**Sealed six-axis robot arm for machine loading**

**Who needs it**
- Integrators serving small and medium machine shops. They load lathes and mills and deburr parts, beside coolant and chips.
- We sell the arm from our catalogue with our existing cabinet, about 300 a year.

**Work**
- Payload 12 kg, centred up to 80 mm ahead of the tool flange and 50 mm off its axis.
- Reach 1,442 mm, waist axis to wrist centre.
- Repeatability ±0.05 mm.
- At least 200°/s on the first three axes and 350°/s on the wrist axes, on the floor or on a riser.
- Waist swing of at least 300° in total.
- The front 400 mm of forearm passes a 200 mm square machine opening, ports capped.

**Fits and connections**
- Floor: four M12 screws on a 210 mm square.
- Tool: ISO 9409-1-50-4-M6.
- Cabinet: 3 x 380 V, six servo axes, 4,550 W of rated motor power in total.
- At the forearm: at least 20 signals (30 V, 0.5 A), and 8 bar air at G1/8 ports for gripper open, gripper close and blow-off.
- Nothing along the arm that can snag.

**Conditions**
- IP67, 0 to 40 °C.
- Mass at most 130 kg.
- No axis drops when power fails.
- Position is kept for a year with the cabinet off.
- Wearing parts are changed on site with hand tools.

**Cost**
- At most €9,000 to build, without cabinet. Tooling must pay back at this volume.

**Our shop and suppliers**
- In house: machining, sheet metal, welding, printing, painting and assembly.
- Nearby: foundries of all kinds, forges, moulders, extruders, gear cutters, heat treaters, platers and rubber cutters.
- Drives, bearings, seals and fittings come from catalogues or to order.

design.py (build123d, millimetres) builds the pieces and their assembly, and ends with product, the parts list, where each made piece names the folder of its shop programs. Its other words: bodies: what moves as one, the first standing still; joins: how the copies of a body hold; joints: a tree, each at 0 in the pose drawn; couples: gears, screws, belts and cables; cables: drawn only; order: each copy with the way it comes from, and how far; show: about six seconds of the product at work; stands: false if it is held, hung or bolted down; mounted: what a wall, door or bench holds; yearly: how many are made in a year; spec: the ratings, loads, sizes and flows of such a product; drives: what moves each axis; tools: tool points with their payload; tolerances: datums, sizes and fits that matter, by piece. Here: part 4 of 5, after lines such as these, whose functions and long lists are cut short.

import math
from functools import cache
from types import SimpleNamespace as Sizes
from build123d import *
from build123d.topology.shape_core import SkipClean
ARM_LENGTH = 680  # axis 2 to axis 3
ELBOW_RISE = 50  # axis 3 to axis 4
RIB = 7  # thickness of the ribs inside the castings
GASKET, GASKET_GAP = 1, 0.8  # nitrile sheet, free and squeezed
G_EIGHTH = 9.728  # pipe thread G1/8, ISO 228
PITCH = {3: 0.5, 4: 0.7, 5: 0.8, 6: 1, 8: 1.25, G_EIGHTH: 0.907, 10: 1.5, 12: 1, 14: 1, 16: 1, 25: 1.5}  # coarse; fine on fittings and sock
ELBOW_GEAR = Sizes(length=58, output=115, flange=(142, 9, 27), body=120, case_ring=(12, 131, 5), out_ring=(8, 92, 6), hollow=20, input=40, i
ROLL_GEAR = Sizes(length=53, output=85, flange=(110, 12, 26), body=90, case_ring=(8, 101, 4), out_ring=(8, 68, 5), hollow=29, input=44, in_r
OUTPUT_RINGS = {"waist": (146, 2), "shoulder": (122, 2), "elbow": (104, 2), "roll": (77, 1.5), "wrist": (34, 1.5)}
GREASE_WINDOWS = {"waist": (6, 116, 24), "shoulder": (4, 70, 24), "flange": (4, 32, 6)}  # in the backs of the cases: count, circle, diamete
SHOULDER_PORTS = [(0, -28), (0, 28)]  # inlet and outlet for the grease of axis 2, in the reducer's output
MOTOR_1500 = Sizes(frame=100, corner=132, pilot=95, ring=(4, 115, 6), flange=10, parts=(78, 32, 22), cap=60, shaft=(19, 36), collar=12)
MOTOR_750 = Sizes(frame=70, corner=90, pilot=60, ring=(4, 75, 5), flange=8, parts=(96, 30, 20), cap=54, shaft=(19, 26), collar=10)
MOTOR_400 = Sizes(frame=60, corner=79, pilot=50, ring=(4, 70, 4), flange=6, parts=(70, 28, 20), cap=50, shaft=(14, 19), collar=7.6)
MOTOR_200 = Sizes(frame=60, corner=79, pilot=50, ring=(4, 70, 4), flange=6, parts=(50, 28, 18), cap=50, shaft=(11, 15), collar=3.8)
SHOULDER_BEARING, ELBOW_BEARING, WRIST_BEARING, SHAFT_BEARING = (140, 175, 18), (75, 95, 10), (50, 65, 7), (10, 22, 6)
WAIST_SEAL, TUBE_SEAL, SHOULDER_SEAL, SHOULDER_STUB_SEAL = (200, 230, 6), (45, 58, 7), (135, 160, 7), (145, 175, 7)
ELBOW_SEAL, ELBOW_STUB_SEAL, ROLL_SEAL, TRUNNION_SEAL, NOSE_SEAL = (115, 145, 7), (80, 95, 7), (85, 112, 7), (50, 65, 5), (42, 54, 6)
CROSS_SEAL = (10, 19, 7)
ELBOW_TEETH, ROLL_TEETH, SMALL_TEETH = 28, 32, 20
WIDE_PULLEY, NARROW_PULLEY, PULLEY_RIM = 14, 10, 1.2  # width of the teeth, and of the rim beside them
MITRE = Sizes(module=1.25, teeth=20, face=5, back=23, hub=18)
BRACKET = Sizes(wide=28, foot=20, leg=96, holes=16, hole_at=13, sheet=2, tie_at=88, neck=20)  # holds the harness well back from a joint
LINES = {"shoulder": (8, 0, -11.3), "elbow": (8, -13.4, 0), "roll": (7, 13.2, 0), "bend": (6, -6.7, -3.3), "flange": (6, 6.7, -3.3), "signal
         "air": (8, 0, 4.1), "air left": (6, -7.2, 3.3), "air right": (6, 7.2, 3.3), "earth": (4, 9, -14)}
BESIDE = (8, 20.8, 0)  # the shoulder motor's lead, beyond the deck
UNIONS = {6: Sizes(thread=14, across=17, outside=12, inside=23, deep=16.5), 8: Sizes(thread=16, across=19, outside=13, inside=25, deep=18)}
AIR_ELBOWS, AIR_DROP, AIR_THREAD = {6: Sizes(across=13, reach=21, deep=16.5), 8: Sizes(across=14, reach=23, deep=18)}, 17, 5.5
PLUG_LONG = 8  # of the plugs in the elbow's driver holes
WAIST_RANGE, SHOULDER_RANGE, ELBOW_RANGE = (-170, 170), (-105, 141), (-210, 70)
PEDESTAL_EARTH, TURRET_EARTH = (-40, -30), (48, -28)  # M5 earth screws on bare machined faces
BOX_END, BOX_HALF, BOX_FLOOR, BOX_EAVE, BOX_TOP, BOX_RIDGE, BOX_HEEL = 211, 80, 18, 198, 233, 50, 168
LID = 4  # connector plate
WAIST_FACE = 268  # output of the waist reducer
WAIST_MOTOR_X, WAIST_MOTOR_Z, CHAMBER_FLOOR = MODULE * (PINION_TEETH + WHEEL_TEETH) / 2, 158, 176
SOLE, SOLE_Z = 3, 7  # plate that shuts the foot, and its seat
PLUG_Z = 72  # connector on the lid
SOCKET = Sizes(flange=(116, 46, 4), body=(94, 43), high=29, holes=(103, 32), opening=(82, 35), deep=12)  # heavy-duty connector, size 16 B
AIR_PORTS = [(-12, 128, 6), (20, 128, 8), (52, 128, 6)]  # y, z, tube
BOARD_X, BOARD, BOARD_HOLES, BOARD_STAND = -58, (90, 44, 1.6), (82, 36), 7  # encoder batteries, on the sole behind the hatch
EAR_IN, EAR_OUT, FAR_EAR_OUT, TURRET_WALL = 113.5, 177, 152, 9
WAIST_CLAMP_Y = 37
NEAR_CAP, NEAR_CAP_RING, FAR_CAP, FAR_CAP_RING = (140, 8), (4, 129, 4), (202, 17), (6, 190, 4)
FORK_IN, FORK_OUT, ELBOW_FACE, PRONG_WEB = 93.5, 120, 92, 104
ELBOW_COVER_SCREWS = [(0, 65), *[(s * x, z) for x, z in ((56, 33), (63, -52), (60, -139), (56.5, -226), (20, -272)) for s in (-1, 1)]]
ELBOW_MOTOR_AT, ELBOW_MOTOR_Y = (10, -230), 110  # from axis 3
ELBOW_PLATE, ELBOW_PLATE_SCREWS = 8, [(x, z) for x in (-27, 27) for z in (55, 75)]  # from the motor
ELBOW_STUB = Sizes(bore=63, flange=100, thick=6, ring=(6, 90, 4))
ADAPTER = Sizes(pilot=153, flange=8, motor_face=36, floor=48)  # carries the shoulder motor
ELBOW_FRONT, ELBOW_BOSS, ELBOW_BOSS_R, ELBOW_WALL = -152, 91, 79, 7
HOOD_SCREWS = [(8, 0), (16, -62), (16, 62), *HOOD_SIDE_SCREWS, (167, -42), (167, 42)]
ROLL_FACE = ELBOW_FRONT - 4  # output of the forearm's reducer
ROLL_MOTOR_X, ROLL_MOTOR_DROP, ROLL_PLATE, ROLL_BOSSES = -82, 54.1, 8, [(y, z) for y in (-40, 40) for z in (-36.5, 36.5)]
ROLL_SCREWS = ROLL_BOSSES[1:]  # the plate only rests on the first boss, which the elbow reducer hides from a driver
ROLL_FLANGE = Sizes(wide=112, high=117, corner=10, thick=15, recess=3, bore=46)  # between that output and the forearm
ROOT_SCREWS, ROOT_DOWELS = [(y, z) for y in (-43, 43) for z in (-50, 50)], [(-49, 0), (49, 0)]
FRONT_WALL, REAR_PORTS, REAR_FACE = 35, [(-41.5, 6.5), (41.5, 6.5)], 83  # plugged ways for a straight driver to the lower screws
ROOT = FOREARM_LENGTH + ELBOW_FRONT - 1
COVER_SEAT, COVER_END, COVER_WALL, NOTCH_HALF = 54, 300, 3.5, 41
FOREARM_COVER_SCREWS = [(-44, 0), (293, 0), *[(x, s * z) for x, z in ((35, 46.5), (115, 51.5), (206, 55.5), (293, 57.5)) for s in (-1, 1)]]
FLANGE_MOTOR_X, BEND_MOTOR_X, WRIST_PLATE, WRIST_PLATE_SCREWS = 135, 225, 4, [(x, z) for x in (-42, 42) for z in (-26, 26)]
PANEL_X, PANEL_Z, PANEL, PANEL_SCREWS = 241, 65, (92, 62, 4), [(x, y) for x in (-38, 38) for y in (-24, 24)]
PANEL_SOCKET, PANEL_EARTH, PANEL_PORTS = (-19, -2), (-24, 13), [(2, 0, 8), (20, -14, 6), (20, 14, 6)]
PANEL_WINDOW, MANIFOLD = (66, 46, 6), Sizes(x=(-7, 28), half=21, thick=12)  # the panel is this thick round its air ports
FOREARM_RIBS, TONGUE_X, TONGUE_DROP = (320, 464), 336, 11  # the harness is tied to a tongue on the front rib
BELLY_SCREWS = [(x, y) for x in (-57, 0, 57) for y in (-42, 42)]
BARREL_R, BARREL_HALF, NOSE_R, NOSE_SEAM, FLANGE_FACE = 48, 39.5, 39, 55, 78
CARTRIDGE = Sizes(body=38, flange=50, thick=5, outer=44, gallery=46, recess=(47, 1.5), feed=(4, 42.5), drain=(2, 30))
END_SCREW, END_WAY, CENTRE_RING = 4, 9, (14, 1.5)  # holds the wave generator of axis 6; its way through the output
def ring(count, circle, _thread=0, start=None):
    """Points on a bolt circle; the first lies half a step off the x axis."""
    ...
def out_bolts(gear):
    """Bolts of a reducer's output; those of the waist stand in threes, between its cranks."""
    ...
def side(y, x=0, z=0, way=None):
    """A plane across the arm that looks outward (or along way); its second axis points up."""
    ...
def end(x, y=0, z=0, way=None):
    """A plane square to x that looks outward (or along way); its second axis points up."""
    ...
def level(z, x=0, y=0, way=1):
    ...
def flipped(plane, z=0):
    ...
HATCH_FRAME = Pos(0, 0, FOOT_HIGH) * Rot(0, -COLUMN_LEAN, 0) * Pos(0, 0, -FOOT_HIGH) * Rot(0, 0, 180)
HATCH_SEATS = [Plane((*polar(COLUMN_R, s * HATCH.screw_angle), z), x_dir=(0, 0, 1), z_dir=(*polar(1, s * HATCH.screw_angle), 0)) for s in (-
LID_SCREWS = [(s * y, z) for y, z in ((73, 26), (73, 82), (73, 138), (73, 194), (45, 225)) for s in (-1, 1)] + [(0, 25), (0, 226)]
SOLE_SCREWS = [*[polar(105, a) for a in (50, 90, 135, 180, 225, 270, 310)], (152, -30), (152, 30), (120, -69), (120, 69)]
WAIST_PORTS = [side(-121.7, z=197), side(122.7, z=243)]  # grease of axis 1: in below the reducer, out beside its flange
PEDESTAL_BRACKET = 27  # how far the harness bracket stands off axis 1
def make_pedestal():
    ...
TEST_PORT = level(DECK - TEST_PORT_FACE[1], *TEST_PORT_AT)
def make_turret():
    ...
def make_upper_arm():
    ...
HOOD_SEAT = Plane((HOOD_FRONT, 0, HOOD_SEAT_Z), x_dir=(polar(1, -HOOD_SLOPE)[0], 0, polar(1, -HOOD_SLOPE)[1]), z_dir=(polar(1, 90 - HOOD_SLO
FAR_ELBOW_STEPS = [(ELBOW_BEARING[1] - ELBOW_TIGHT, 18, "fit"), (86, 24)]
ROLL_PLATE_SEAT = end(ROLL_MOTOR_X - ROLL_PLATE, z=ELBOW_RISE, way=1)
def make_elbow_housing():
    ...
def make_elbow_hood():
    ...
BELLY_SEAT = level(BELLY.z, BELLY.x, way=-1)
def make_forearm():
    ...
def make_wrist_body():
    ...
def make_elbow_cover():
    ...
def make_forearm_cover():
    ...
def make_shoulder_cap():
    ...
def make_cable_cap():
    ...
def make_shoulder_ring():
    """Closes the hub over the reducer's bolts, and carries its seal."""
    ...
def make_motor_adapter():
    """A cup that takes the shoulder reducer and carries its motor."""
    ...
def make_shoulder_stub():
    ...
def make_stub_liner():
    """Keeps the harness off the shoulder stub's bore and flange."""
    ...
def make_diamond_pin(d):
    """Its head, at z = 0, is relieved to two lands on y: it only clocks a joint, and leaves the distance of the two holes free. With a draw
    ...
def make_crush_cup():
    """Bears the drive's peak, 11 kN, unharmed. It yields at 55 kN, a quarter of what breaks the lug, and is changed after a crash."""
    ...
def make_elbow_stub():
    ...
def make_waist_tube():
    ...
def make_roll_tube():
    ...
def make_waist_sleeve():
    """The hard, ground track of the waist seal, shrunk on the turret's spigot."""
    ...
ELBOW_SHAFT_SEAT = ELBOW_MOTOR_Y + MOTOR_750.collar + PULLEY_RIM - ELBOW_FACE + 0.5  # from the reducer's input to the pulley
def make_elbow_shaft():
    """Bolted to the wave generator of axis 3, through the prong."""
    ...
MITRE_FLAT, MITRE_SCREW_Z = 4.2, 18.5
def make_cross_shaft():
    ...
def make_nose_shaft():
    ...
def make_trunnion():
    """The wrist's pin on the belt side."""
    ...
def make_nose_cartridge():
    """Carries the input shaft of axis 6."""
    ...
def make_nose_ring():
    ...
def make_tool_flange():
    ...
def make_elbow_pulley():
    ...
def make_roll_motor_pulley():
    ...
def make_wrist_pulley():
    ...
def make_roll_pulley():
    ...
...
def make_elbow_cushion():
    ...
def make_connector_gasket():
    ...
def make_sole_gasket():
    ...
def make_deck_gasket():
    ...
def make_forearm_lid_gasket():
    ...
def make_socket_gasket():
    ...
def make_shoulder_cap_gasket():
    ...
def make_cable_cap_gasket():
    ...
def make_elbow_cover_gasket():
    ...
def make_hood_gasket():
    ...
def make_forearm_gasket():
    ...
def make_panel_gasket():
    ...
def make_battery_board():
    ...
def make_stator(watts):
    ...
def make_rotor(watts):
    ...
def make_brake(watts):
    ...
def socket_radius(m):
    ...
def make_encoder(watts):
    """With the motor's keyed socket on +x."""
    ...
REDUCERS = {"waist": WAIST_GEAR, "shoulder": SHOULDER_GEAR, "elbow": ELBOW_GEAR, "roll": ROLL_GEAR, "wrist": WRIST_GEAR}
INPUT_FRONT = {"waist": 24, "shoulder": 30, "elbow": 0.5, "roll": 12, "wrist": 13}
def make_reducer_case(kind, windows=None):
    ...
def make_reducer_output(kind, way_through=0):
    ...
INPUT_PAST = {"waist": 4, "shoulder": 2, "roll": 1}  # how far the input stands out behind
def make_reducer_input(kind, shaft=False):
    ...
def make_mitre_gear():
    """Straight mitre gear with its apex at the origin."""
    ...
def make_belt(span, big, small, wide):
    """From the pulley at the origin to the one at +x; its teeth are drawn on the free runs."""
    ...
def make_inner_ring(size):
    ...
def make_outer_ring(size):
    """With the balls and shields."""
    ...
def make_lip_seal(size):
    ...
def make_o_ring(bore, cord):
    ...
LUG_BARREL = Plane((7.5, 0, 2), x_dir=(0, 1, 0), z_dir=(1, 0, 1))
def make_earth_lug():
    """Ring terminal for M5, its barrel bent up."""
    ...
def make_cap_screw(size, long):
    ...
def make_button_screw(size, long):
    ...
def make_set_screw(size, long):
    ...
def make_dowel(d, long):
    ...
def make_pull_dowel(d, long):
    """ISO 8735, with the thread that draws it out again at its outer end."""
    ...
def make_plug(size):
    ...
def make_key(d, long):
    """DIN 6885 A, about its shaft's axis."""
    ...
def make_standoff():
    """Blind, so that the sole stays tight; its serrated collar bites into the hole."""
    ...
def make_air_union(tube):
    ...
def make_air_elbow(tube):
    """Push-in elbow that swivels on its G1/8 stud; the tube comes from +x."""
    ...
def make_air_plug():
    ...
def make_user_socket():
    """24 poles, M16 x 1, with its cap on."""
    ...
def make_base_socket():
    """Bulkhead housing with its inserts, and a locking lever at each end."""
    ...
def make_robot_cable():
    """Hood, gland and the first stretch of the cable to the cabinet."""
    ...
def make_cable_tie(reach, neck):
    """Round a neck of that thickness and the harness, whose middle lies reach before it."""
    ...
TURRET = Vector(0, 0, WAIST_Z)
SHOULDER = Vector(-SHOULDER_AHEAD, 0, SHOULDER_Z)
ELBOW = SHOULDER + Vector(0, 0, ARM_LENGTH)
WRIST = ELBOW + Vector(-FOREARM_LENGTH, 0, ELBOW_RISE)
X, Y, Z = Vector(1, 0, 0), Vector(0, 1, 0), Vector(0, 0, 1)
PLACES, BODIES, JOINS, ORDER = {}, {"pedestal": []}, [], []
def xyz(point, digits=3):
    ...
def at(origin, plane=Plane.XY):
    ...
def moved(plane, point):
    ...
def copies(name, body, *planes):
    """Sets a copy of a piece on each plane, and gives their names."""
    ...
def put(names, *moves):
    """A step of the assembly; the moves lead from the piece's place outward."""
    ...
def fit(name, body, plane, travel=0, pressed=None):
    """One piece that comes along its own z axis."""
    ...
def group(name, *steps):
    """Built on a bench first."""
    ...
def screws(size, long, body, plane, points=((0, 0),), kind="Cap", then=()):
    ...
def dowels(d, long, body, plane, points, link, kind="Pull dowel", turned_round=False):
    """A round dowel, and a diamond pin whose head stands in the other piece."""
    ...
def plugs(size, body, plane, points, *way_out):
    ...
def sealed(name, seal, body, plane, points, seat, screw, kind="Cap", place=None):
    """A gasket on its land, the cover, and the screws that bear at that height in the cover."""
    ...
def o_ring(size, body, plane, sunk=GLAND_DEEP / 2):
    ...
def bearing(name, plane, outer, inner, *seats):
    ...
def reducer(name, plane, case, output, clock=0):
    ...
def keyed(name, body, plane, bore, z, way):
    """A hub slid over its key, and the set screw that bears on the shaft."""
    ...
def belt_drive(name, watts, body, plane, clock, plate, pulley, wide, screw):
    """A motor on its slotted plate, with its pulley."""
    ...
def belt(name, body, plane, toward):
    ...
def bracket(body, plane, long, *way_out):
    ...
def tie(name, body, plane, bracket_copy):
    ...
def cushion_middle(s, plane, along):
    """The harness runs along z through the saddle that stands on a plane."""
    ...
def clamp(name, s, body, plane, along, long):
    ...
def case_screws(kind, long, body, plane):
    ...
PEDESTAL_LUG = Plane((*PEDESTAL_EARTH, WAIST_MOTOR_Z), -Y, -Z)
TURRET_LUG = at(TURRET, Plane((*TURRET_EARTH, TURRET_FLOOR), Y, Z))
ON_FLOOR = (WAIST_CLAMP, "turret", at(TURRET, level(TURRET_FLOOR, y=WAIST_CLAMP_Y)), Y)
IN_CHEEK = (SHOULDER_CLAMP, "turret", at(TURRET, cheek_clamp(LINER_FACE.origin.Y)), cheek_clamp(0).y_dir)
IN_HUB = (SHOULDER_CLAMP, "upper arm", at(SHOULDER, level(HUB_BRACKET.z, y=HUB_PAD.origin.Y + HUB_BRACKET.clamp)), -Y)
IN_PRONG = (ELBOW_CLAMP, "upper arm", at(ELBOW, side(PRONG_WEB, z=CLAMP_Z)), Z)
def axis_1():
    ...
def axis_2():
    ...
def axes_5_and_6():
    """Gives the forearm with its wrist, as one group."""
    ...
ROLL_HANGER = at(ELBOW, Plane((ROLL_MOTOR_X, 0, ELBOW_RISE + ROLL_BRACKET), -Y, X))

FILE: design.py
def axis_4():
    """Gives the elbow with all that lies beyond it, as one group."""
    face = at(ELBOW, end(ROLL_FACE, z=ELBOW_RISE))
    flange = flipped(face, ROLL_FLANGE.thick - ROLL_FLANGE.recess)
    hub = flipped(face, -ROLL_GEAR.length - INPUT_PAST["roll"])
    drive = at(ELBOW, end(ROLL_MOTOR_X, z=ELBOW_RISE - ROLL_MOTOR_DROP))
    elbow_face = at(ELBOW, side(-ELBOW_FACE))
    gear = group("roll reducer", put(reducer("Roll", face, "elbow", "forearm")), fit("Roll pulley", "roll input", hub, 20),
                 screws(3, 12, "roll input", hub.offset(PULLEY_RIM + NARROW_PULLEY - 3.3), ring(*ROLL_GEAR.in_ring)),
                 fit("Roll tube", "forearm", face, 90))
    carrier = group("roll flange", fit("Roll flange", "forearm", flange), dowels(6, 16, "forearm", flipped(flange, 9), ROOT_DOWELS, "Roll flange-1", "Dowel", turned_round=True))
    return group(
        "elbow", fit("Elbow housing", "elbow", at(ELBOW)), put(gear, -X * 90), case_screws("roll", 16, "elbow", face),
        fit("Roll seal", "elbow", at(ELBOW, end(ELBOW_FRONT + ROLL_SEAL[2], z=ELBOW_RISE)), 20, "Elbow housing-1"), o_ring(OUTPUT_RINGS["roll"], "forearm", face),
        put(carrier, -X * 20), screws(5, 20, "forearm", flipped(flange), out_bolts(ROLL_GEAR)),
        put(axes_5_and_6(), -X * 30), screws(6, 20, "forearm", flange.offset(ROLL_FLANGE.thick - 6.5), ROOT_SCREWS, then=[X * 280]),
        plugs(12, "elbow", at(ELBOW, end(ELBOW_FRONT + FRONT_WALL, z=ELBOW_RISE, way=1)), ROOT_SCREWS, X * 120, Z * 4, X * 130),
        belt("Roll belt", "elbow", hub.offset(PULLEY_RIM + 0.5), drive.origin),
        put(belt_drive("roll", 400, "elbow", drive, 180, "Roll plate", "Roll motor pulley", NARROW_PULLEY, 14), X * 26, Z * 90, (X + Z) * 70),
        screws(5, 16, "elbow", at(ELBOW, ROLL_PLATE_SEAT).offset(ROLL_PLATE), ROLL_SCREWS, then=[X * 200]), plugs(25, "elbow", at(ELBOW, end(REAR_FACE)), REAR_PORTS, X * 20),
        *bracket("elbow", ROLL_HANGER, 8, X * 30, Z * 100),
        put(reducer("Elbow", elbow_face, "elbow", "upper arm"), -Y * 70), case_screws("elbow", 20, "elbow", elbow_face),
        fit("Elbow seal", "elbow", at(ELBOW, side(ELBOW_SEAL[2] - ELBOW_BOSS)), 20, "Elbow housing-1"), o_ring(OUTPUT_RINGS["elbow"], "upper arm", elbow_face),
        put(bearing("Elbow bearing", at(ELBOW, side(ELBOW_BOSS - FAR_ELBOW_STEPS[0][1])), "elbow", "upper arm", "Elbow housing-1"), Y * 30),
        fit("Elbow stub seal", "elbow", at(ELBOW, side(ELBOW_BOSS - ELBOW_STUB_SEAL[2])), 20, "Elbow housing-1"))


def axis_3():
    face, web, far_web = [at(ELBOW, side(y)) for y in (-ELBOW_FACE, -PRONG_WEB, PRONG_WEB)]
    shaft, drive = face.offset(-INPUT_FRONT["elbow"]), at(ELBOW, side(-ELBOW_MOTOR_Y, *ELBOW_MOTOR_AT))
    ORDER.extend([
        put(axis_4(), Y * 1, Z * 180), fit("Elbow stub", "upper arm", far_web, 60),
        dowels(6, 16, "upper arm", face.offset(-7), ring(2, ELBOW_GEAR.out_ring[1], start=0), "Upper arm-1"), screws(6, 20, "upper arm", web, out_bolts(ELBOW_GEAR)),
        screws(4, 12, "upper arm", far_web.offset(ELBOW_STUB.thick), ring(*ELBOW_STUB.ring, start=0)),
        *clamp("Elbow", *IN_PRONG, 6),
        fit("Elbow shaft", "elbow input", shaft, 40), screws(4, 12, "elbow input", shaft.offset(6), ring(*ELBOW_GEAR.in_ring)),
        put(copies("Key 6x6x12", "elbow input", shaft.offset(ELBOW_SHAFT_SEAT + 7.5)), X * 6, -Y * 30),
        *keyed("Elbow pulley", "elbow input", flipped(shaft, ELBOW_SHAFT_SEAT + WIDE_PULLEY + PULLEY_RIM), 19, PULLEY_RIM + WIDE_PULLEY / 2, -Y),
    ])
    servo = belt_drive("elbow", 750, "upper arm", drive, -90, "Elbow plate", "Elbow pulley", WIDE_PULLEY, 16)
    ORDER.extend([put(servo, -Y * 160), screws(5, 16, "upper arm", drive.offset(ELBOW_PLATE), ELBOW_PLATE_SCREWS, "Button"),
                  belt("Elbow belt", "upper arm", shaft.offset(ELBOW_SHAFT_SEAT + 1), drive.origin)])


PLATE_FACE = end(BOX_END + GASKET_GAP + LID)
BOARD_FOOT = Plane((BOARD_X, 0, SOLE_Z - GASKET_GAP - SOLE), Y, Z)


def covers():
    """All that is shut once the harness lies in the arm."""
    plug, panel, under = moved(PLATE_FACE, (0, PLUG_Z)), at(WRIST, level(PANEL_Z, PANEL_X)), level(SOLE_Z, way=-1)
    standoffs = copies("Standoff", "pedestal", *[moved(BOARD_FOOT, p) for p in BOARD_SCREWS])
    JOINS.extend([name, "Sole-1", "press"] for name in standoffs)
    sole = group("sole", fit("Sole", "pedestal", under.offset(GASKET_GAP)), put(standoffs, -Z * 20),
                 fit("Battery board", "pedestal", BOARD_FOOT.offset(SOLE + BOARD_STAND), 20), screws(3, 6, "pedestal", BOARD_FOOT.offset(SOLE + BOARD_STAND + BOARD[2]), BOARD_SCREWS))
    plate = group("connector plate", fit("Connector plate", "pedestal", PLATE_FACE.offset(-LID)),
                  *sealed("Base socket", "Socket gasket", "pedestal", plug, PLUG_SCREWS, SOCKET.flange[2], (4, 10)),
                  *[fit(f"Air union {tube}", "pedestal", moved(PLATE_FACE, (y, z)), 40) for y, z, tube in AIR_PORTS])
    deck = panel.offset(GASKET_GAP + PANEL[2])
    manifold = group("utility panel", fit("Utility panel", "forearm", deck.offset(-MANIFOLD.thick)),
                     *[fit(f"Air elbow {tube}", "forearm", moved(flipped(deck, -MANIFOLD.thick), (x, -y)), 30) for x, y, tube in PANEL_PORTS[::-1]],
                     *[fit("Air plug", "forearm", moved(deck, (x, y)), 20) for x, y, _ in PANEL_PORTS])
    ORDER.extend([
        tie("Roll tie", "elbow", ROLL_HANGER, "Harness bracket-2"), tie("Forearm tie", "forearm", at(WRIST, end(TONGUE_X - BRACKET.tie_at, z=-TONGUE_DROP)), "Forearm-1"),
        fit("Panel gasket", "forearm", panel.offset((GASKET_GAP - GASKET) / 2), 40), put(manifold, Z * 1, -X * 4.5, Z * 7, -X * 8.5, Z * 60),
        screws(4, 10, "forearm", deck, PANEL_SCREWS, "Button"),
        fit("User socket", "forearm", moved(deck, PANEL_SOCKET), 20), screws(4, 6, "forearm", deck, [PANEL_EARTH], "Button"),  # the tool's earth point
        *sealed("Forearm lid", "Forearm lid gasket", "forearm", at(WRIST, BELLY_SEAT), BELLY_SCREWS, SOLE, (4, 10), "Button"),
        fit("Connector gasket", "pedestal", end(BOX_END + (GASKET_GAP - GASKET) / 2), 20), put(plate, X * 50), screws(5, 12, "pedestal", PLATE_FACE, LID_SCREWS),
        fit("Sole gasket", "pedestal", under.offset((GASKET_GAP - GASKET) / 2), 40), put(sole, -Z * 60), screws(4, 10, "pedestal", under.offset(GASKET_GAP + SOLE), SOLE_SCREWS, "Button"),
        *[put(copies(name, "pedestal", Plane(HATCH_FRAME)), -X * 30) for name in ("Hatch gasket", "Hatch")],
        *[screws(4, 10, "pedestal", Plane(HATCH_FRAME * seat.location), kind="Button") for seat in HATCH_SEATS],
        *[screws(6, 6, "pedestal", port, kind="Button") for port in WAIST_PORTS], screws(6, 6, "turret", at(TURRET, TEST_PORT), kind="Button"),
        *sealed("Shoulder cap", "Shoulder cap gasket", "turret", at(SHOULDER, side(-EAR_OUT)), ring(*NEAR_CAP_RING, start=0), 2.5, (4, 8)),
        *sealed("Cable cap", "Cable cap gasket", "turret", at(SHOULDER, side(FAR_EAR_OUT)), ring(*FAR_CAP_RING), 5, (4, 12)),
        *sealed("Elbow hood", "Hood gasket", "elbow", at(ELBOW, HOOD_SEAT), HOOD_SCREWS, 4 - GASKET_GAP, (4, 10), place=at(ELBOW)),
    ])
    for way in (-1, 1):
        ORDER.extend(sealed("Elbow cover", "Elbow cover gasket", "upper arm", at(ELBOW, side(way * FORK_OUT)), ELBOW_COVER_SCREWS, 5, (4, 12)))
        ORDER.extend(sealed("Forearm cover", "Forearm gasket", "forearm", Plane(WRIST + Y * way * COVER_SEAT, X, Y * way), FOREARM_COVER_SCREWS, 5, (4, 12)))
    ORDER.append(fit("Robot cable", "pedestal", plug.offset(GASKET_GAP + SOCKET.high), 40, "Base socket-1"))


axis_1()
axis_2()
axis_3()
covers()

# ================================================================ harness
# The lines are sleeves of loose, greased, finely stranded cores and screened pairs, as inside such arms, and not sheathed cables; each core
# twists by itself. Axis 1 has 260 of free length and axis 4 has 350, so that a core of 2 mm is sheared by 1.1 and 1.3 %.
# Twisting shortens these two runs by 3 and 2; their bows give 4 and 8.
# Over axis 2 only a loop under the cable cap moves. It runs from a cushioned clamp in the cheek, across the axis, to one in the hub, and has
# only the liner and the turned cap beside it. Nothing holds its corners: they show how it lies at zero, and it bends along its whole length.
# The shoulder motor's lead goes round this loop too, and lies still from the hub's clamp to its plug.
BEND = 3.3  # radius of a bend, in diameters
WAIST_BOW, ROLL_BOW = 13, 25


def clamped(s, body, plane, along, *reaches):
    """Corners of the bundle before and behind a clamp."""
    middle = cushion_middle(s, plane, along)
    return [(body, middle.offset(reach).from_local_coords(-bundle_middle(s)), middle.x_dir) for reach in reaches]


# corners of the bundle: body, point, and the way across it
TO_TURRET = [("pedestal", Z * (WAIST_MOTOR_Z - BRACKET.tie_at + 8), X), ("pedestal", Vector(0, WAIST_BOW, WAIST_MOTOR_Z - 42), X), ("pedestal", Z * (WAIST_MOTOR_Z - 4), X),
             *clamped(*ON_FLOOR, -WAIST_CLAMP_Y)]
TO_HUB = TO_TURRET + [*clamped(*ON_FLOOR, 46), ("turret", TURRET + (-22, 131, 84), X), *clamped(*IN_CHEEK, -11, 22), ("turret", SHOULDER + (-6, 156, -13), X), *clamped(*IN_HUB, -42)]
TO_ARM = TO_HUB + [*clamped(*IN_HUB, 23), ("upper arm", SHOULDER + (0, 35, 87), X)]
TO_ELBOW = TO_ARM + [("upper arm", SHOULDER + (0, 35, 350), X), *clamped(*IN_PRONG, -60, 16), ("upper arm", ELBOW + (0, 126, -80), X), ("upper arm", ELBOW + (0, 126, 0), X)]
TO_FOREARM = TO_ELBOW + [("elbow", ELBOW + (0, 69, 0), X), ("elbow", ELBOW + (60, 20, ELBOW_RISE), X - Z * 0.2), ("elbow", ELBOW + (9, 0, ELBOW_RISE), Z * 0.3 - Y), ("elbow", ELBOW + (ROLL_MOTOR_X, 0, ELBOW_RISE), -Y),
                         ("forearm", WRIST + (ROOT - 15, 0, 0), -Y), ("forearm", WRIST + (425, 0, ROLL_BOW), -Y), ("forearm", WRIST + (TONGUE_X + 12, 0, 0), -Y)]
BUNDLE = TO_FOREARM + [("forearm", WRIST, -Y)]


def in_bundle(place, run):
    """A cable's own corners along the first corners of the bundle."""
    _, u, v = place
    spots, corners = [Vector(), *[c[1] for c in BUNDLE]], []
    for (body, p, across), before, after in zip(run, spots, spots[2:]):
        a, b = (p - before).normalized(), (after - p).normalized()
        along, inward = (a + b).normalized(), b - a
        wide = (across - along * across.dot(along)).normalized()
        off = wide * u + along.cross(wide) * v
        corners.append((body, p + off + (inward * (off.dot(inward) / inward.dot(inward) * (1 / along.dot(a) - 1)) if inward.length > 1e-6 else Vector())))
    return corners


def on(body, origin, *points):
    return [(body, Vector(origin) + p) for p in points]


def cable(d, finish, corners):
    """Straight from corner to corner, with an arc at each."""
    spots = [p for _, p in corners]
    ways = [(b - a).normalized() for a, b in zip(spots, spots[1:])]
    through_points = []
    for (body, p), a, b in zip(corners, ways[:1] + ways, ways + ways[-1:]):
        reach = BEND * d * math.tan(math.radians(a.get_angle(b)) / 2)
        through_points += [[body, xyz(q, 2), xyz(way)] for q, way in ([(p - a * reach, a), (p + b * reach, b)] if reach > 1 else [(p, (a + b).normalized())])]
    return {"d": d, "finish": finish, "through": through_points}


SOCKET_X = PLATE_FACE.origin.X + GASKET_GAP - SOCKET.deep


def pin(y, z):
    """Out of the back of the base socket."""
    return on("pedestal", (0, y, PLUG_Z + z), (SOCKET_X, 0, 0), (SOCKET_X - 14, 0, 0))


def lead(line, first, lane, run, last, finish="orange plastic"):
    """Past the foot of the waist motor in a lane (y, z), and up along the bundle."""
    (d, u, v), (y, z) = LINES[line], lane
    return cable(d, finish, first + on("pedestal", (0, 0, z), (128, y, 0), (u, y, 0), (u, v, 0)) + in_bundle(LINES[line], run) + last)


def hose(line, port, outlet, lane):
    _, u, v = LINES[line]
    (y, z, tube), (x, across, _) = AIR_PORTS[port], PANEL_PORTS[outlet]
    union, elbow, high = UNIONS[tube], AIR_ELBOWS[tube], PANEL_Z + GASKET_GAP + PANEL[2] - MANIFOLD.thick - AIR_DROP
    first = on("pedestal", (PLATE_FACE.origin.X - union.inside, y, z), (union.deep, 0, 0), (-2.3 * tube, 0, 0))
    last = on("forearm", WRIST, (TONGUE_X - 10, -u, v), (296, across, high), (PANEL_X + x + elbow.reach - elbow.deep, across, high))
    return lead(line, first, lane, TO_FOREARM, last, "blue plastic")


def into_lug(body, plane, lead_in):
    return [(body, plane.from_local_coords(LUG_BARREL.offset(z).origin)) for z in (lead_in, 8)]


BATTERY_PLUG = (37, 0)  # on the board
CABLES = [
    cable(9, "orange plastic", pin(4, -10) + on("pedestal", (0, 0, 38), (150, 0, 0), (WAIST_MOTOR_X + socket_radius(MOTOR_1500), 0, 0))),
    lead("shoulder", pin(-35, 0), (-66, 42), TO_TURRET, on("turret", TURRET, (0, 62, 43.3), (16, 96, 54)) + in_bundle(BESIDE, TO_HUB)[len(TO_TURRET) + 1 :]
         + on("upper arm", SHOULDER, (17, 87, 42.5), (38, 82, 8))),
    lead("elbow", pin(-35, -10), (-67, 32), TO_ARM,
         on("upper arm", SHOULDER, (-13.4, 35, 250), (-13.4, 16, 305), (ELBOW_MOTOR_AT[0], 25, 370), (ELBOW_MOTOR_AT[0], 25, ARM_LENGTH + ELBOW_MOTOR_AT[1] - socket_radius(MOTOR_750)))),
    lead("roll", pin(-13, 0), (-48, 42), TO_ELBOW, on("elbow", ELBOW, (13.2, 80, 0), (25, 48, -8), (25, socket_radius(MOTOR_400), -8))),
    lead("bend", pin(-24, -10), (-59, 32), TO_FOREARM, on("forearm", WRIST, (TONGUE_X - 14, 6.7, -3.3), (285, 32, 0), (BEND_MOTOR_X + socket_radius(MOTOR_200), 32, 0))),
    lead("flange", pin(-24, 0), (-57, 42), TO_FOREARM,
         on("forearm", WRIST, (TONGUE_X - 22, -6.7, -3.3), (275, -32, -42), (FLANGE_MOTOR_X + 14, -32, -47), (FLANGE_MOTOR_X, -32, -socket_radius(MOTOR_200)))),
    lead("signal", pin(-13, -10), (-51, 32), TO_FOREARM, on("forearm", WRIST, (TONGUE_X - 26, 0, -3.6), (272, 24, 35), (250, 24, 35), (PANEL_X + PANEL_SOCKET[0], PANEL_SOCKET[1], 36),
                                                          (PANEL_X + PANEL_SOCKET[0], PANEL_SOCKET[1], PANEL_Z + GASKET_GAP - 2)), "grey plastic"),
    hose("air", 1, 0, (59, 42)), hose("air left", 2, 2, (68, 42)), hose("air right", 0, 1, (50, 42)),
    cable(3, "red plastic", pin(34, -10) + on("pedestal", (0, BATTERY_PLUG[0], 32), (150, 0, 0), (BOARD_X, 0, 0), (BOARD_X, 0, -11))),
    cable(4, "green plastic", pin(-35, 11) + on("pedestal", (0, 0, 128), (140, -62, 0), (0, -70, 0)) + into_lug("pedestal", PEDESTAL_LUG, 35)),
    lead("earth", pin(-20, 11), (-50, 53), TO_TURRET, on("turret", TURRET + Z * 44.5, (8.65, 66, 1.5), (TURRET_EARTH[0], 66, 0)) + into_lug("turret", TURRET_LUG, 29), "green plastic"),
]

# ================================================================ list of pieces
WHITE = "white paint"

MADE = [
    # The castings are heat treated to T6 before they are machined, which their process sheets leave out
    ("aluminium A356", WHITE, "Pedestal, Turret, Upper arm, Elbow housing, Elbow hood, Elbow cover, Forearm, Forearm cover, Wrist body"),
    ("aluminium 6061-T6", WHITE, "Shoulder cap, Cable cap, Shoulder ring, Nose ring, Utility panel"),
    ("mild steel S235", WHITE, "Connector plate, Sole"),
    ("aluminium 5052-H32", WHITE, "Hatch, Deck lid, Forearm lid"),
    ("aluminium 6061-T6", "aluminium", "Motor adapter, Nose cartridge, Crush cup, Elbow pulley, Roll pulley, Roll motor pulley, Wrist pulley"),
    ("steel C45", "nickel", "Shoulder stub, Elbow stub, Trunnion"),  # they get wet outside their seals
    ("steel C45", "steel", "Waist tube"),
    ("alloy steel 42CrMo4", "steel", "Elbow shaft, Cross shaft, Nose shaft"),
    ("alloy steel 42CrMo4", "nickel", "Tool flange"),
    ("case-hardening steel 16MnCr5", "steel", "Waist pinion, Waist wheel"),
    ("acetal (POM)", "white plastic", "Roll tube, Stub liner"),
    ("mild steel S235", "zinc steel", "Wrist plate"),
    ("aluminium 6061-T6", "aluminium", "Elbow plate, Roll plate, Roll flange"),  # the plates lead their motors' heat into the castings
    ("structural steel S355", WHITE, "Waist stop, Shoulder stop, Elbow stop"),
    ("rubber NBR", "light grey rubber", "Waist pad"),  # 90 Shore A
    ("rubber NBR", "black rubber", "Waist cushion, Shoulder cushion, Elbow cushion"),  # 50 Shore A
    ("stainless steel 420", "steel", "Waist sleeve"),
    ("steel DC01", "zinc steel", "Harness bracket, Hub bracket, Waist clamp, Shoulder clamp, Elbow clamp"),
    ("rubber NBR", "light grey rubber", "Connector gasket, Sole gasket, Deck gasket, Shoulder cap gasket, Cable cap gasket, Elbow cover gasket, Hood gasket, Forearm gasket, Panel gasket"),
    ("rubber NBR", "light grey rubber", "Forearm lid gasket, Socket gasket"),
    ("foam", "light grey rubber", "Hatch gasket"),  # closed-cell EPDM
    ("FR4", "green plastic", "Battery board"),
    ("alloy steel 42CrMo4", "steel", "Diamond pin 8x24, Diamond pin 6x16"),
]
PIECES = {name: {"folder": name.lower().replace(" ", "_"), "material": material, "finish": finish} for material, finish, names in MADE for name in names.split(", ")}


def buy(name, what, material, finish, grams, *threads):
    PIECES[name] = {"bought": what, "material": material, "finish": finish, "grams": grams, **({"threads": sum(threads, [])} if threads else {})}


def thread(plane, points, size, depth, male=False):
    return [{"male": male, "d": size, "pitch": PITCH[size], "from": xyz(plane.from_local_coords(p)), "to": xyz(plane.offset(-depth).from_local_coords(p))} for p in points]


def buy_reducer(name, kind, what, case, output, hub):
    g = REDUCERS[kind]
    hub_face = level(-INPUT_FRONT[kind]) if kind == "elbow" else level(-g.length - INPUT_PAST.get(kind, 0), way=-1)
    buy(f"{name} reducer case", what, "steel", "blackened steel", case)
    buy(f"{name} reducer output", what, "steel", "steel", output, thread(Plane.XY, out_bolts(g), g.out_ring[2], 2 * g.out_ring[2]),
        *[thread(Plane.XY, SHOULDER_PORTS, 6, 9)] * (kind == "shoulder"))
    buy(f"{name} reducer input", what, "steel", "steel", hub, *([thread(hub_face, ring(*g.in_ring), g.in_ring[2], 2.4 * g.in_ring[2])] if g.hollow else []))


buy_reducer("Waist", "waist", "hollow cycloidal reducer size 50C, 32.54:1, 490 N m, with main bearings", 5600, 8100, 900)
buy_reducer("Shoulder", "shoulder", "cycloidal reducer size 50, 121:1, 490 N m, with main bearings and two grease ports", 2900, 5800, 200)
buy_reducer("Elbow", "elbow", "strain wave reducer size 32, 100:1, high torque, with input bearings and crossed roller bearing", 900, 2100, 300)
buy_reducer("Roll", "roll", "hollow strain wave reducer size 25, 50:1, sealed, with input bearings and crossed roller bearing for 258 N m running and 1600 N m static", 650, 1200, 250)
buy_reducer("Bend", "wrist", "flat strain wave reducer size 20, 80:1, 24 N m, sealed, with input shaft and crossed roller bearing", 300, 170, 70)
buy_reducer("Flange", "wrist", "flat strain wave reducer size 20, 50:1, 17 N m, with crossed roller bearing, bored for an end screw", 300, 170, 30)
for watts, masses in {1500: (3300, 1150, 800, 250), 750: (1750, 600, 500, 150), 400: (900, 280, 320, 100), 200: (620, 170, 320, 90)}.items():
    for part, grams, finish in zip(("Stator", "Rotor", "Brake", "Encoder"), masses, ("black paint", "steel", "black paint", "black plastic")):
        buy(f"{part} {watts} W", f"AC servo motor {watts} W, 3000 rpm rated, 6000 at most, with shaft seal, thermal protector, 24 V holding brake and 23-bit multi-turn encoder", "steel", finish, grams)
for name, what, grams in (("Shoulder", "61828-2RS-C3 140 x 175 x 18", 830), ("Elbow", "61815-2RS-C3 75 x 95 x 10", 150), ("Wrist", "61810-2RS-C3 50 x 65 x 7", 52)):
    buy(f"{name} bearing outer ring", f"ball bearing {what}", "steel", "steel", round(0.65 * grams))
    buy(f"{name} bearing inner ring", f"ball bearing {what}", "steel", "steel", round(0.35 * grams))
# The lip seals are slimmer than those of DIN 3760, and are made to order.
SEALS = {"Waist": WAIST_SEAL, "Tube": TUBE_SEAL, "Shoulder": SHOULDER_SEAL, "Shoulder stub": SHOULDER_STUB_SEAL, "Elbow": ELBOW_SEAL, "Elbow stub": ELBOW_STUB_SEAL,
         "Roll": ROLL_SEAL, "Trunnion": TRUNNION_SEAL, "Nose": NOSE_SEAL, "Cross": CROSS_SEAL}
for name, (bore, outside, wide) in SEALS.items():
    buy(f"{name} seal", f"rotary lip seal {bore} x {outside} x {wide}, FKM", "rubber FKM", "black rubber", round((outside**2 - bore**2) * wide / 800))
for name, long, wide in (("Elbow", 600, 12), ("Roll", 240, 9), ("Bend", 550, 9), ("Flange", 370, 9)):
    buy(f"{name} belt", f"toothed belt HTD {long}-5M-{wide}, glass cord", "rubber", "black rubber", round(long * wide / 250))
for name in ("Waist tie", "Roll tie", "Forearm tie"):
    buy(name, "cable tie 4.8 x 200", "PA6", "black plastic", 1)
for tube, union in UNIONS.items():
    buy(f"Air union {tube}", f"push-in bulkhead union M{union.thread} x 1 for {tube} mm tube, 8 bar, with coated thread", "brass", "nickel", 4 * tube, thread(Plane.XY, [(0, 0)], union.thread, union.inside - 2, True))
    buy(f"Air elbow {tube}", f"push-in swivel elbow G1/8 for {tube} mm tube, 8 bar, with sealing ring", "brass", "nickel", 2 * tube, thread(Plane.XY, [(0, 0)], G_EIGHTH, AIR_THREAD, True))
buy("Air plug", "blanking plug G1/8 for a hexagon key, with sealing ring", "brass", "nickel", 5, thread(Plane.XY, [(0, 0)], G_EIGHTH, AIR_THREAD, True))
buy("Mitre gear", "mitre gear module 1.25, 20 teeth, hardened", "steel", "steel", 22, thread(end(MITRE.hub / 2, z=MITRE_SCREW_Z), [(0, 0)], 4, 4))
buy("Key 4x4x8", "parallel key DIN 6885 A 4 x 4 x 8", "steel", "steel", 1)
buy("Key 6x6x12", "parallel key DIN 6885 A 6 x 6 x 12", "steel", "steel", 3)
for d, long, grams in ((8, 24, 8), (6, 16, 3)):
    buy(f"Pull dowel {d}x{long}", f"dowel pin ISO 8735 {d} x {long}, hardened, with draw thread", "steel", "steel", grams)
for size, grams in ((12, 5), (25, 26)):
    buy(f"Plug M{size}", f"screw plug M{size} x {PITCH[size]}, for a hexagon key, with coated thread", "brass", "nickel", grams, thread(Plane.XY, [(0, 0)], size, PLUG_LONG, True))
buy("Standoff", "blind self-clinching standoff M3 x 10", "steel", "zinc steel", 1, thread(level(SOLE + BOARD_STAND), [(0, 0)], 3, 6.5))
buy("Earth lug", "ring terminal M5 for 2.5 mm2, tinned", "copper", "nickel", 2)
buy("User socket", "circular socket M16 x 1, 24 poles, 30 V 0.5 A, with cap, IP67", "brass", "nickel", 30, thread(Plane.XY, [(0, 0)], 16, 6, True))
buy("Base socket", "heavy-duty connector size 16 B, bulkhead housing with two levers, inserts of 20 x 16 A 500 V, 36 x 4 A and 25 x 4 A, and earth, IP67", "aluminium", "white paint", 380)
buy("Robot cable", "robot cable to the cabinet, with size 16 B hood and M32 gland", "rubber", "white plastic", 620)
# Cap screws are of class 12.9, zinc flake coated. All screws but the earth screws go in with medium threadlocker, which also seals
# the threads that are tapped through: those of the stubs, the bend reducer, the grease ports and the base socket. Anaerobic flange sealant lies under
# the stubs, the stops of axes 1 and 3, the trunnion, the shoulder ring, the roll flange, the motor adapter and the motors of axes 1 and 2, and retaining compound
# round the three support bearings and in the waist sleeve. None of these is drawn
STANDARDS = {"Cap screw": ("ISO4762", "zinc steel"), "Button screw": ("ISO7380", "stainless steel"), "Set screw": ("ISO4026", "blackened steel"), "Dowel": ("ISO2338", "steel"),
             "O-ring": ("ORING", "black rubber")}
PIECES |= {name: {"bought": name.replace(kind, standard), "finish": finish} for name in PLACES for kind, (standard, finish) in STANDARDS.items() if name.startswith(kind)}
PIECES |= {"Shaft bearing outer ring": {"bought": "BEARING 6900"}, "Shaft bearing inner ring": {"bought": "BEARING 6900"}}  # 2RS, greased for life


def hinge(name, on_body, moves, point, axis, *limits):
    return {"name": name, "type": "hinge", "on": on_body, "moves": moves, "at": xyz(point), "axis": xyz(axis), **({"range": list(limits)} if limits else {})}


def spinning(body, on_body, point, axis):
    return hinge(body, on_body, body, point, axis)


def geared(name, ratio, driven="output"):
    return {"follows": f"{name} input", "drive": name, "ratio": ratio, "between": [f"{name.title()} reducer input-1", f"{name.title()} reducer {driven}-1"], "unit": True}


def drive(name, watts, copy, rated, peak, speed, **more):
    return {"joint": name, "by": [f"Stator {watts} W-{copy}", f"Rotor {watts} W-{copy}"], "rated": rated, "peak": peak, "speed": speed, "brake": True, **more}


if __name__ == "__main__":
    assembly = Compound(children=[
        *[place * make_pedestal() for place in PLACES["Pedestal"]],  # Pedestal
        *[place * make_reducer_case("waist", GREASE_WINDOWS["waist"]) for place in PLACES["Waist reducer case"]],  # Waist reducer case
        *[place * make_reducer_output("waist") for place in PLACES["Waist reducer output"]],  # Waist reducer output
        *[place * make_reducer_input("waist") for place in PLACES["Waist reducer input"]],  # Waist reducer input
        *[place * make_waist_wheel() for place in PLACES["Waist wheel"]],  # Waist wheel
        *[place * make_stator(1500) for place in PLACES["Stator 1500 W"]],  # Stator 1500 W
        *[place * make_rotor(1500) for place in PLACES["Rotor 1500 W"]],  # Rotor 1500 W
        *[place * make_brake(1500) for place in PLACES["Brake 1500 W"]],  # Brake 1500 W
        *[place * make_encoder(1500) for place in PLACES["Encoder 1500 W"]],  # Encoder 1500 W
        *[place * make_waist_pinion() for place in PLACES["Waist pinion"]],  # Waist pinion
        *[place * make_lip_seal(TUBE_SEAL) for place in PLACES["Tube seal"]],  # Tube seal
        *[place * make_waist_tube() for place in PLACES["Waist tube"]],  # Waist tube
        *[place * make_lip_seal(WAIST_SEAL) for place in PLACES["Waist seal"]],  # Waist seal
        *[place * make_harness_bracket() for place in PLACES["Harness bracket"]],  # Harness bracket
        *[place * make_cable_tie(PEDESTAL_BRACKET, BRACKET.sheet) for place in PLACES["Waist tie"]],  # Waist tie
        *[place * make_earth_lug() for place in PLACES["Earth lug"]],  # Earth lug
        *[place * make_o_ring(146, 2) for place in PLACES["O-ring 146x2"]],  # O-ring 146x2
        *[place * make_o_ring(58, 2) for place in PLACES["O-ring 58x2"]],  # O-ring 58x2
        *[place * make_turret() for place in PLACES["Turret"]],  # Turret
        *[place * make_waist_sleeve() for place in PLACES["Waist sleeve"]],  # Waist sleeve
        *[place * make_waist_cushion() for place in PLACES["Waist cushion"]],  # Waist cushion
        *[place * make_waist_clamp() for place in PLACES["Waist clamp"]],  # Waist clamp
        *[place * make_deck_gasket() for place in PLACES["Deck gasket"]],  # Deck gasket
        *[place * make_deck_lid() for place in PLACES["Deck lid"]],  # Deck lid
        *[place * make_waist_stop() for place in PLACES["Waist stop"]],  # Waist stop
        *[place * make_waist_pad() for place in PLACES["Waist pad"]],  # Waist pad
        *[place * make_shoulder_stop() for place in PLACES["Shoulder stop"]],  # Shoulder stop
        *[place * make_crush_cup() for place in PLACES["Crush cup"]],  # Crush cup
        *[place * make_motor_adapter() for place in PLACES["Motor adapter"]],  # Motor adapter
        *[place * make_reducer_case("shoulder", GREASE_WINDOWS["shoulder"]) for place in PLACES["Shoulder reducer case"]],  # Shoulder reducer case
        *[place * make_reducer_output("shoulder") for place in PLACES["Shoulder reducer output"]],  # Shoulder reducer output
        *[place * make_reducer_input("shoulder") for place in PLACES["Shoulder reducer input"]],  # Shoulder reducer input
        *[place * make_upper_arm() for place in PLACES["Upper arm"]],  # Upper arm
        *[place * make_shoulder_ring() for place in PLACES["Shoulder ring"]],  # Shoulder ring
        *[place * make_lip_seal(SHOULDER_SEAL) for place in PLACES["Shoulder seal"]],  # Shoulder seal
        *[place * make_outer_ring(SHOULDER_BEARING) for place in PLACES["Shoulder bearing outer ring"]],  # Shoulder bearing outer ring
        *[place * make_inner_ring(SHOULDER_BEARING) for place in PLACES["Shoulder bearing inner ring"]],  # Shoulder bearing inner ring
        *[place * make_lip_seal(SHOULDER_STUB_SEAL) for place in PLACES["Shoulder stub seal"]],  # Shoulder stub seal
        *[place * make_o_ring(122, 2) for place in PLACES["O-ring 122x2"]],  # O-ring 122x2
        *[place * make_pull_dowel(8, 24) for place in PLACES["Pull dowel 8x24"]],  # Pull dowel 8x24
        *[place * make_elbow_stop() for place in PLACES["Elbow stop"]],  # Elbow stop
        *[place * make_shoulder_stub() for place in PLACES["Shoulder stub"]],  # Shoulder stub
        *[place * make_stub_liner() for place in PLACES["Stub liner"]],  # Stub liner
        *[place * make_hub_bracket() for place in PLACES["Hub bracket"]],  # Hub bracket
        *[place * make_shoulder_cushion() for place in PLACES["Shoulder cushion"]],  # Shoulder cushion
        *[place * make_shoulder_clamp() for place in PLACES["Shoulder clamp"]],  # Shoulder clamp
        *[place * make_reducer_case("roll") for place in PLACES["Roll reducer case"]],  # Roll reducer case
        *[place * make_reducer_output("roll") for place in PLACES["Roll reducer output"]],  # Roll reducer output
        *[place * make_reducer_input("roll") for place in PLACES["Roll reducer input"]],  # Roll reducer input
        *[place * make_roll_pulley() for place in PLACES["Roll pulley"]],  # Roll pulley
        *[place * make_roll_flange() for place in PLACES["Roll flange"]],  # Roll flange
        *[place * make_dowel(6, 16) for place in PLACES["Dowel 6x16"]],  # Dowel 6x16
        *[place * make_plug(12) for place in PLACES["Plug M12"]],  # Plug M12
        *[place * make_plug(25) for place in PLACES["Plug M25"]],  # Plug M25
        *[place * make_roll_tube() for place in PLACES["Roll tube"]],  # Roll tube
        *[place * make_elbow_housing() for place in PLACES["Elbow housing"]],  # Elbow housing
        *[place * make_lip_seal(ROLL_SEAL) for place in PLACES["Roll seal"]],  # Roll seal
        *[place * make_o_ring(77, 1.5) for place in PLACES["O-ring 77x1.5"]],  # O-ring 77x1.5
        *[place * make_trunnion() for place in PLACES["Trunnion"]],  # Trunnion
        *[place * make_lip_seal(CROSS_SEAL) for place in PLACES["Cross seal"]],  # Cross seal
        *[place * make_outer_ring(WRIST_BEARING) for place in PLACES["Wrist bearing outer ring"]],  # Wrist bearing outer ring
        *[place * make_inner_ring(WRIST_BEARING) for place in PLACES["Wrist bearing inner ring"]],  # Wrist bearing inner ring
        *[place * make_outer_ring(SHAFT_BEARING) for place in PLACES["Shaft bearing outer ring"]],  # Shaft bearing outer ring
        *[place * make_inner_ring(SHAFT_BEARING) for place in PLACES["Shaft bearing inner ring"]],  # Shaft bearing inner ring
        *[place * make_cross_shaft() for place in PLACES["Cross shaft"]],  # Cross shaft
        *[place * make_mitre_gear() for place in PLACES["Mitre gear"]],  # Mitre gear
        *[place * make_key(11, 8) for place in PLACES["Key 4x4x8"]],  # Key 4x4x8
        *[place * make_nose_cartridge() for place in PLACES["Nose cartridge"]],  # Nose cartridge
        *[place * make_nose_shaft() for place in PLACES["Nose shaft"]],  # Nose shaft
        *[place * make_forearm() for place in PLACES["Forearm"]],  # Forearm
        *[place * make_wrist_body() for place in PLACES["Wrist body"]],  # Wrist body
        *[place * make_reducer_case("wrist") for place in PLACES["Bend reducer case"]],  # Bend reducer case
        *[place * make_reducer_output("wrist") for place in PLACES["Bend reducer output"]],  # Bend reducer output
        *[place * make_reducer_input("wrist", True) for place in PLACES["Bend reducer input"]],  # Bend reducer input
        *[place * make_o_ring(34, 1.5) for place in PLACES["O-ring 34x1.5"]],  # O-ring 34x1.5
        *[place * make_o_ring(51.5, 1.5) for place in PLACES["O-ring 51.5x1.5"]],  # O-ring 51.5x1.5
        *[place * make_lip_seal(TRUNNION_SEAL) for place in PLACES["Trunnion seal"]],  # Trunnion seal
        *[place * make_reducer_case("wrist", GREASE_WINDOWS["flange"]) for place in PLACES["Flange reducer case"]],  # Flange reducer case
        *[place * make_reducer_output("wrist", END_WAY) for place in PLACES["Flange reducer output"]],  # Flange reducer output
        *[place * make_o_ring(14, 1.5) for place in PLACES["O-ring 14x1.5"]],  # O-ring 14x1.5
        *[place * make_reducer_input("wrist") for place in PLACES["Flange reducer input"]],  # Flange reducer input
        *[place * make_nose_ring() for place in PLACES["Nose ring"]],  # Nose ring
        *[place * make_lip_seal(NOSE_SEAL) for place in PLACES["Nose seal"]],  # Nose seal
        *[place * make_tool_flange() for place in PLACES["Tool flange"]],  # Tool flange
        *[place * make_stator(200) for place in PLACES["Stator 200 W"]],  # Stator 200 W
        *[place * make_rotor(200) for place in PLACES["Rotor 200 W"]],  # Rotor 200 W
        *[place * make_brake(200) for place in PLACES["Brake 200 W"]],  # Brake 200 W
        *[place * make_encoder(200) for place in PLACES["Encoder 200 W"]],  # Encoder 200 W
        *[place * make_wrist_plate() for place in PLACES["Wrist plate"]],  # Wrist plate
        *[place * make_wrist_pulley() for place in PLACES["Wrist pulley"]],  # Wrist pulley
        *[place * make_belt(BEND_MOTOR_X, SMALL_TEETH, SMALL_TEETH, NARROW_PULLEY - 1) for place in PLACES["Bend belt"]],  # Bend belt
        *[place * make_belt(FLANGE_MOTOR_X, SMALL_TEETH, SMALL_TEETH, NARROW_PULLEY - 1) for place in PLACES["Flange belt"]],  # Flange belt
        *[place * make_cable_tie(TONGUE_DROP, RIB) for place in PLACES["Forearm tie"]],  # Forearm tie
        *[place * make_forearm_lid_gasket() for place in PLACES["Forearm lid gasket"]],  # Forearm lid gasket
        *[place * make_forearm_lid() for place in PLACES["Forearm lid"]],  # Forearm lid
        *[place * make_panel_gasket() for place in PLACES["Panel gasket"]],  # Panel gasket
        *[place * make_utility_panel() for place in PLACES["Utility panel"]],  # Utility panel
        *[place * make_user_socket() for place in PLACES["User socket"]],  # User socket
        *[place * make_air_union(8) for place in PLACES["Air union 8"]],  # Air union 8
        *[place * make_air_union(6) for place in PLACES["Air union 6"]],  # Air union 6
        *[place * make_air_elbow(8) for place in PLACES["Air elbow 8"]],  # Air elbow 8
        *[place * make_air_elbow(6) for place in PLACES["Air elbow 6"]],  # Air elbow 6
        *[place * make_air_plug() for place in PLACES["Air plug"]],  # Air plug
        *[place * make_belt(ROLL_MOTOR_DROP, ROLL_TEETH, SMALL_TEETH, NARROW_PULLEY - 1) for place in PLACES["Roll belt"]],  # Roll belt
        *[place * make_stator(400) for place in PLACES["Stator 400 W"]],  # Stator 400 W
        *[place * make_rotor(400) for place in PLACES["Rotor 400 W"]],  # Rotor 400 W
        *[place * make_brake(400) for place in PLACES["Brake 400 W"]],  # Brake 400 W
        *[place * make_encoder(400) for place in PLACES["Encoder 400 W"]],  # Encoder 400 W
        *[place * make_roll_plate() for place in PLACES["Roll plate"]],  # Roll plate
        *[place * make_roll_motor_pulley() for place in PLACES["Roll motor pulley"]],  # Roll motor pulley
        *[place * make_cable_tie(ROLL_BRACKET, BRACKET.sheet) for place in PLACES["Roll tie"]],  # Roll tie
        *[place * make_reducer_case("elbow") for place in PLACES["Elbow reducer case"]],  # Elbow reducer case
        *[place * make_reducer_output("elbow") for place in PLACES["Elbow reducer output"]],  # Elbow reducer output
        *[place * make_reducer_input("elbow") for place in PLACES["Elbow reducer input"]],  # Elbow reducer input
        *[place * make_lip_seal(ELBOW_SEAL) for place in PLACES["Elbow seal"]],  # Elbow seal
        *[place * make_o_ring(104, 2) for place in PLACES["O-ring 104x2"]],  # O-ring 104x2
        *[place * make_outer_ring(ELBOW_BEARING) for place in PLACES["Elbow bearing outer ring"]],  # Elbow bearing outer ring
        *[place * make_inner_ring(ELBOW_BEARING) for place in PLACES["Elbow bearing inner ring"]],  # Elbow bearing inner ring
        *[place * make_lip_seal(ELBOW_STUB_SEAL) for place in PLACES["Elbow stub seal"]],  # Elbow stub seal
        *[place * make_pull_dowel(6, 16) for place in PLACES["Pull dowel 6x16"]],  # Pull dowel 6x16
        *[place * make_diamond_pin(8) for place in PLACES["Diamond pin 8x24"]],  # Diamond pin 8x24
        *[place * make_diamond_pin(6) for place in PLACES["Diamond pin 6x16"]],  # Diamond pin 6x16
        *[place * make_elbow_stub() for place in PLACES["Elbow stub"]],  # Elbow stub
        *[place * make_elbow_cushion() for place in PLACES["Elbow cushion"]],  # Elbow cushion
        *[place * make_elbow_clamp() for place in PLACES["Elbow clamp"]],  # Elbow clamp
        *[place * make_elbow_shaft() for place in PLACES["Elbow shaft"]],  # Elbow shaft
        *[place * make_key(19, 12) for place in PLACES["Key 6x6x12"]],  # Key 6x6x12
        *[place * make_elbow_pulley() for place in PLACES["Elbow pulley"]],  # Elbow pulley
        *[place * make_stator(750) for place in PLACES["Stator 750 W"]],  # Stator 750 W
        *[place * make_rotor(750) for place in PLACES["Rotor 750 W"]],  # Rotor 750 W
        *[place * make_brake(750) for place in PLACES["Brake 750 W"]],  # Brake 750 W
        *[place * make_encoder(750) for place in PLACES["Encoder 750 W"]],  # Encoder 750 W
        *[place * make_elbow_plate() for place in PLACES["Elbow plate"]],  # Elbow plate
        *[place * make_belt(math.hypot(*ELBOW_MOTOR_AT), ELBOW_TEETH, ELBOW_TEETH, WIDE_PULLEY - 2) for place in PLACES["Elbow belt"]],  # Elbow belt
        *[place * make_standoff() for place in PLACES["Standoff"]],  # Standoff
        *[place * make_socket_gasket() for place in PLACES["Socket gasket"]],  # Socket gasket
        *[place * make_base_socket() for place in PLACES["Base socket"]],  # Base socket
        *[place * make_connector_plate() for place in PLACES["Connector plate"]],  # Connector plate
        *[place * make_battery_board() for place in PLACES["Battery board"]],  # Battery board
        *[place * make_connector_gasket() for place in PLACES["Connector gasket"]],  # Connector gasket
        *[place * make_sole_gasket() for place in PLACES["Sole gasket"]],  # Sole gasket
        *[place * make_sole() for place in PLACES["Sole"]],  # Sole
        *[place * make_hatch_gasket() for place in PLACES["Hatch gasket"]],  # Hatch gasket
        *[place * make_hatch() for place in PLACES["Hatch"]],  # Hatch
        *[place * make_shoulder_cap_gasket() for place in PLACES["Shoulder cap gasket"]],  # Shoulder cap gasket
        *[place * make_shoulder_cap() for place in PLACES["Shoulder cap"]],  # Shoulder cap
        *[place * make_cable_cap_gasket() for place in PLACES["Cable cap gasket"]],  # Cable cap gasket
        *[place * make_cable_cap() for place in PLACES["Cable cap"]],  # Cable cap
        *[place * make_hood_gasket() for place in PLACES["Hood gasket"]],  # Hood gasket
        *[place * make_elbow_hood() for place in PLACES["Elbow hood"]],  # Elbow hood
        *[place * make_elbow_cover_gasket() for place in PLACES["Elbow cover gasket"]],  # Elbow cover gasket
        *[place * make_elbow_cover() for place in PLACES["Elbow cover"]],  # Elbow cover
        *[place * make_forearm_gasket() for place in PLACES["Forearm gasket"]],  # Forearm gasket
        *[place * make_forearm_cover() for place in PLACES["Forearm cover"]],  # Forearm cover
        *[place * make_robot_cable() for place in PLACES["Robot cable"]],  # Robot cable
        *[place * make_button_screw(4, 6) for place in PLACES["Button screw M4x6"]],  # Button screw M4x6
        *[place * make_button_screw(4, 8) for place in PLACES["Button screw M4x8"]],  # Button screw M4x8
        *[place * make_button_screw(4, 10) for place in PLACES["Button screw M4x10"]],  # Button screw M4x10
        *[place * make_button_screw(5, 16) for place in PLACES["Button screw M5x16"]],  # Button screw M5x16
        *[place * make_button_screw(6, 6) for place in PLACES["Button screw M6x6"]],  # Button screw M6x6
        *[place * make_cap_screw(3, 6) for place in PLACES["Cap screw M3x6"]],  # Cap screw M3x6
        *[place * make_cap_screw(3, 12) for place in PLACES["Cap screw M3x12"]],  # Cap screw M3x12
        *[place * make_cap_screw(3, 20) for place in PLACES["Cap screw M3x20"]],  # Cap screw M3x20
        *[place * make_cap_screw(3, 25) for place in PLACES["Cap screw M3x25"]],  # Cap screw M3x25
        *[place * make_cap_screw(4, 6) for place in PLACES["Cap screw M4x6"]],  # Cap screw M4x6
        *[place * make_cap_screw(4, 8) for place in PLACES["Cap screw M4x8"]],  # Cap screw M4x8
        *[place * make_cap_screw(4, 10) for place in PLACES["Cap screw M4x10"]],  # Cap screw M4x10
        *[place * make_cap_screw(4, 12) for place in PLACES["Cap screw M4x12"]],  # Cap screw M4x12
        *[place * make_cap_screw(4, 14) for place in PLACES["Cap screw M4x14"]],  # Cap screw M4x14
        *[place * make_cap_screw(4, 16) for place in PLACES["Cap screw M4x16"]],  # Cap screw M4x16
        *[place * make_cap_screw(5, 8) for place in PLACES["Cap screw M5x8"]],  # Cap screw M5x8
        *[place * make_cap_screw(5, 12) for place in PLACES["Cap screw M5x12"]],  # Cap screw M5x12
        *[place * make_cap_screw(5, 16) for place in PLACES["Cap screw M5x16"]],  # Cap screw M5x16
        *[place * make_cap_screw(5, 20) for place in PLACES["Cap screw M5x20"]],  # Cap screw M5x20
        *[place * make_cap_screw(6, 12) for place in PLACES["Cap screw M6x12"]],  # Cap screw M6x12
        *[place * make_cap_screw(6, 20) for place in PLACES["Cap screw M6x20"]],  # Cap screw M6x20
        *[place * make_cap_screw(8, 30) for place in PLACES["Cap screw M8x30"]],  # Cap screw M8x30
        *[place * make_cap_screw(8, 16) for place in PLACES["Cap screw M8x16"]],  # Cap screw M8x16
        *[place * make_cap_screw(10, 25) for place in PLACES["Cap screw M10x25"]],  # Cap screw M10x25
        *[place * make_cap_screw(10, 30) for place in PLACES["Cap screw M10x30"]],  # Cap screw M10x30
        *[place * make_cap_screw(10, 35) for place in PLACES["Cap screw M10x35"]],  # Cap screw M10x35
        *[place * make_set_screw(4, 4) for place in PLACES["Set screw M4x4"]],  # Set screw M4x4
        *[place * make_set_screw(4, 5) for place in PLACES["Set screw M4x5"]],  # Set screw M4x5
        *[place * make_set_screw(6, 6) for place in PLACES["Set screw M6x6"]],  # Set screw M6x6
    ])

product = {
    "name": "AN-12-12/1.4 six-axis robot",
    "yearly": 300,
    "pieces": PIECES,
    "bodies": BODIES,
    "joins": JOINS,
    # The ranges are the controller's. Hard stops stand just past both ends of axes 1 to 3; each gives way before its cast lug, and is changed after a crash.
    # Stretched out with 12 kg at full speed, the links bring 560, 480 and 135 J. The blade of axis 1 takes that by bending 32, the rear cup of axis 2
    # in 7, and the two arcs of axis 3 in a good 3. The front cup has room for 10, or 550 J, before the
    # arm lies on the turret, which it can reach only on a riser.
    "joints": [
        hinge("waist", "pedestal", "turret", TURRET, Z, *WAIST_RANGE),
        hinge("shoulder", "turret", "upper arm", SHOULDER, -Y, *SHOULDER_RANGE),
        hinge("elbow", "upper arm", "elbow", ELBOW, -Y, *ELBOW_RANGE),
        hinge("roll", "elbow", "forearm", ELBOW + (ROLL_FACE, 0, ELBOW_RISE), -X, -270, 270),
        hinge("bend", "forearm", "wrist", WRIST, -Y, -135, 135),
        hinge("flange", "wrist", "flange", WRIST - X * FLANGE_FACE, -X, -360, 360),
        spinning("waist input", "pedestal", Z * (WAIST_FACE - 50), Z),
        spinning("waist rotor", "pedestal", (WAIST_MOTOR_X, 0, WAIST_MOTOR_Z), Z),
        spinning("shoulder input", "upper arm", SHOULDER - Y * ADAPTER.motor_face, -Y),
        spinning("elbow input", "upper arm", ELBOW - Y * ELBOW_FACE, -Y),
        spinning("elbow rotor", "upper arm", ELBOW + (ELBOW_MOTOR_AT[0], -ELBOW_MOTOR_Y, ELBOW_MOTOR_AT[1]), -Y),
        spinning("roll input", "elbow", ELBOW + (ROLL_FACE + 30, 0, ELBOW_RISE), -X),
        spinning("roll rotor", "elbow", ELBOW + (ROLL_MOTOR_X, 0, ELBOW_RISE - ROLL_MOTOR_DROP), -X),
        spinning("bend input", "forearm", WRIST - Y * COVER_SEAT, -Y),
        spinning("bend rotor", "forearm", WRIST + (BEND_MOTOR_X, -COVER_SEAT, 0), -Y),
        spinning("flange input", "wrist", WRIST - X * CARTRIDGE.outer, -X),
        spinning("cross shaft", "wrist", WRIST + Y * BARREL_HALF, Y),
        spinning("flange rotor", "forearm", WRIST + (FLANGE_MOTOR_X, COVER_SEAT, 0), Y),
    ],
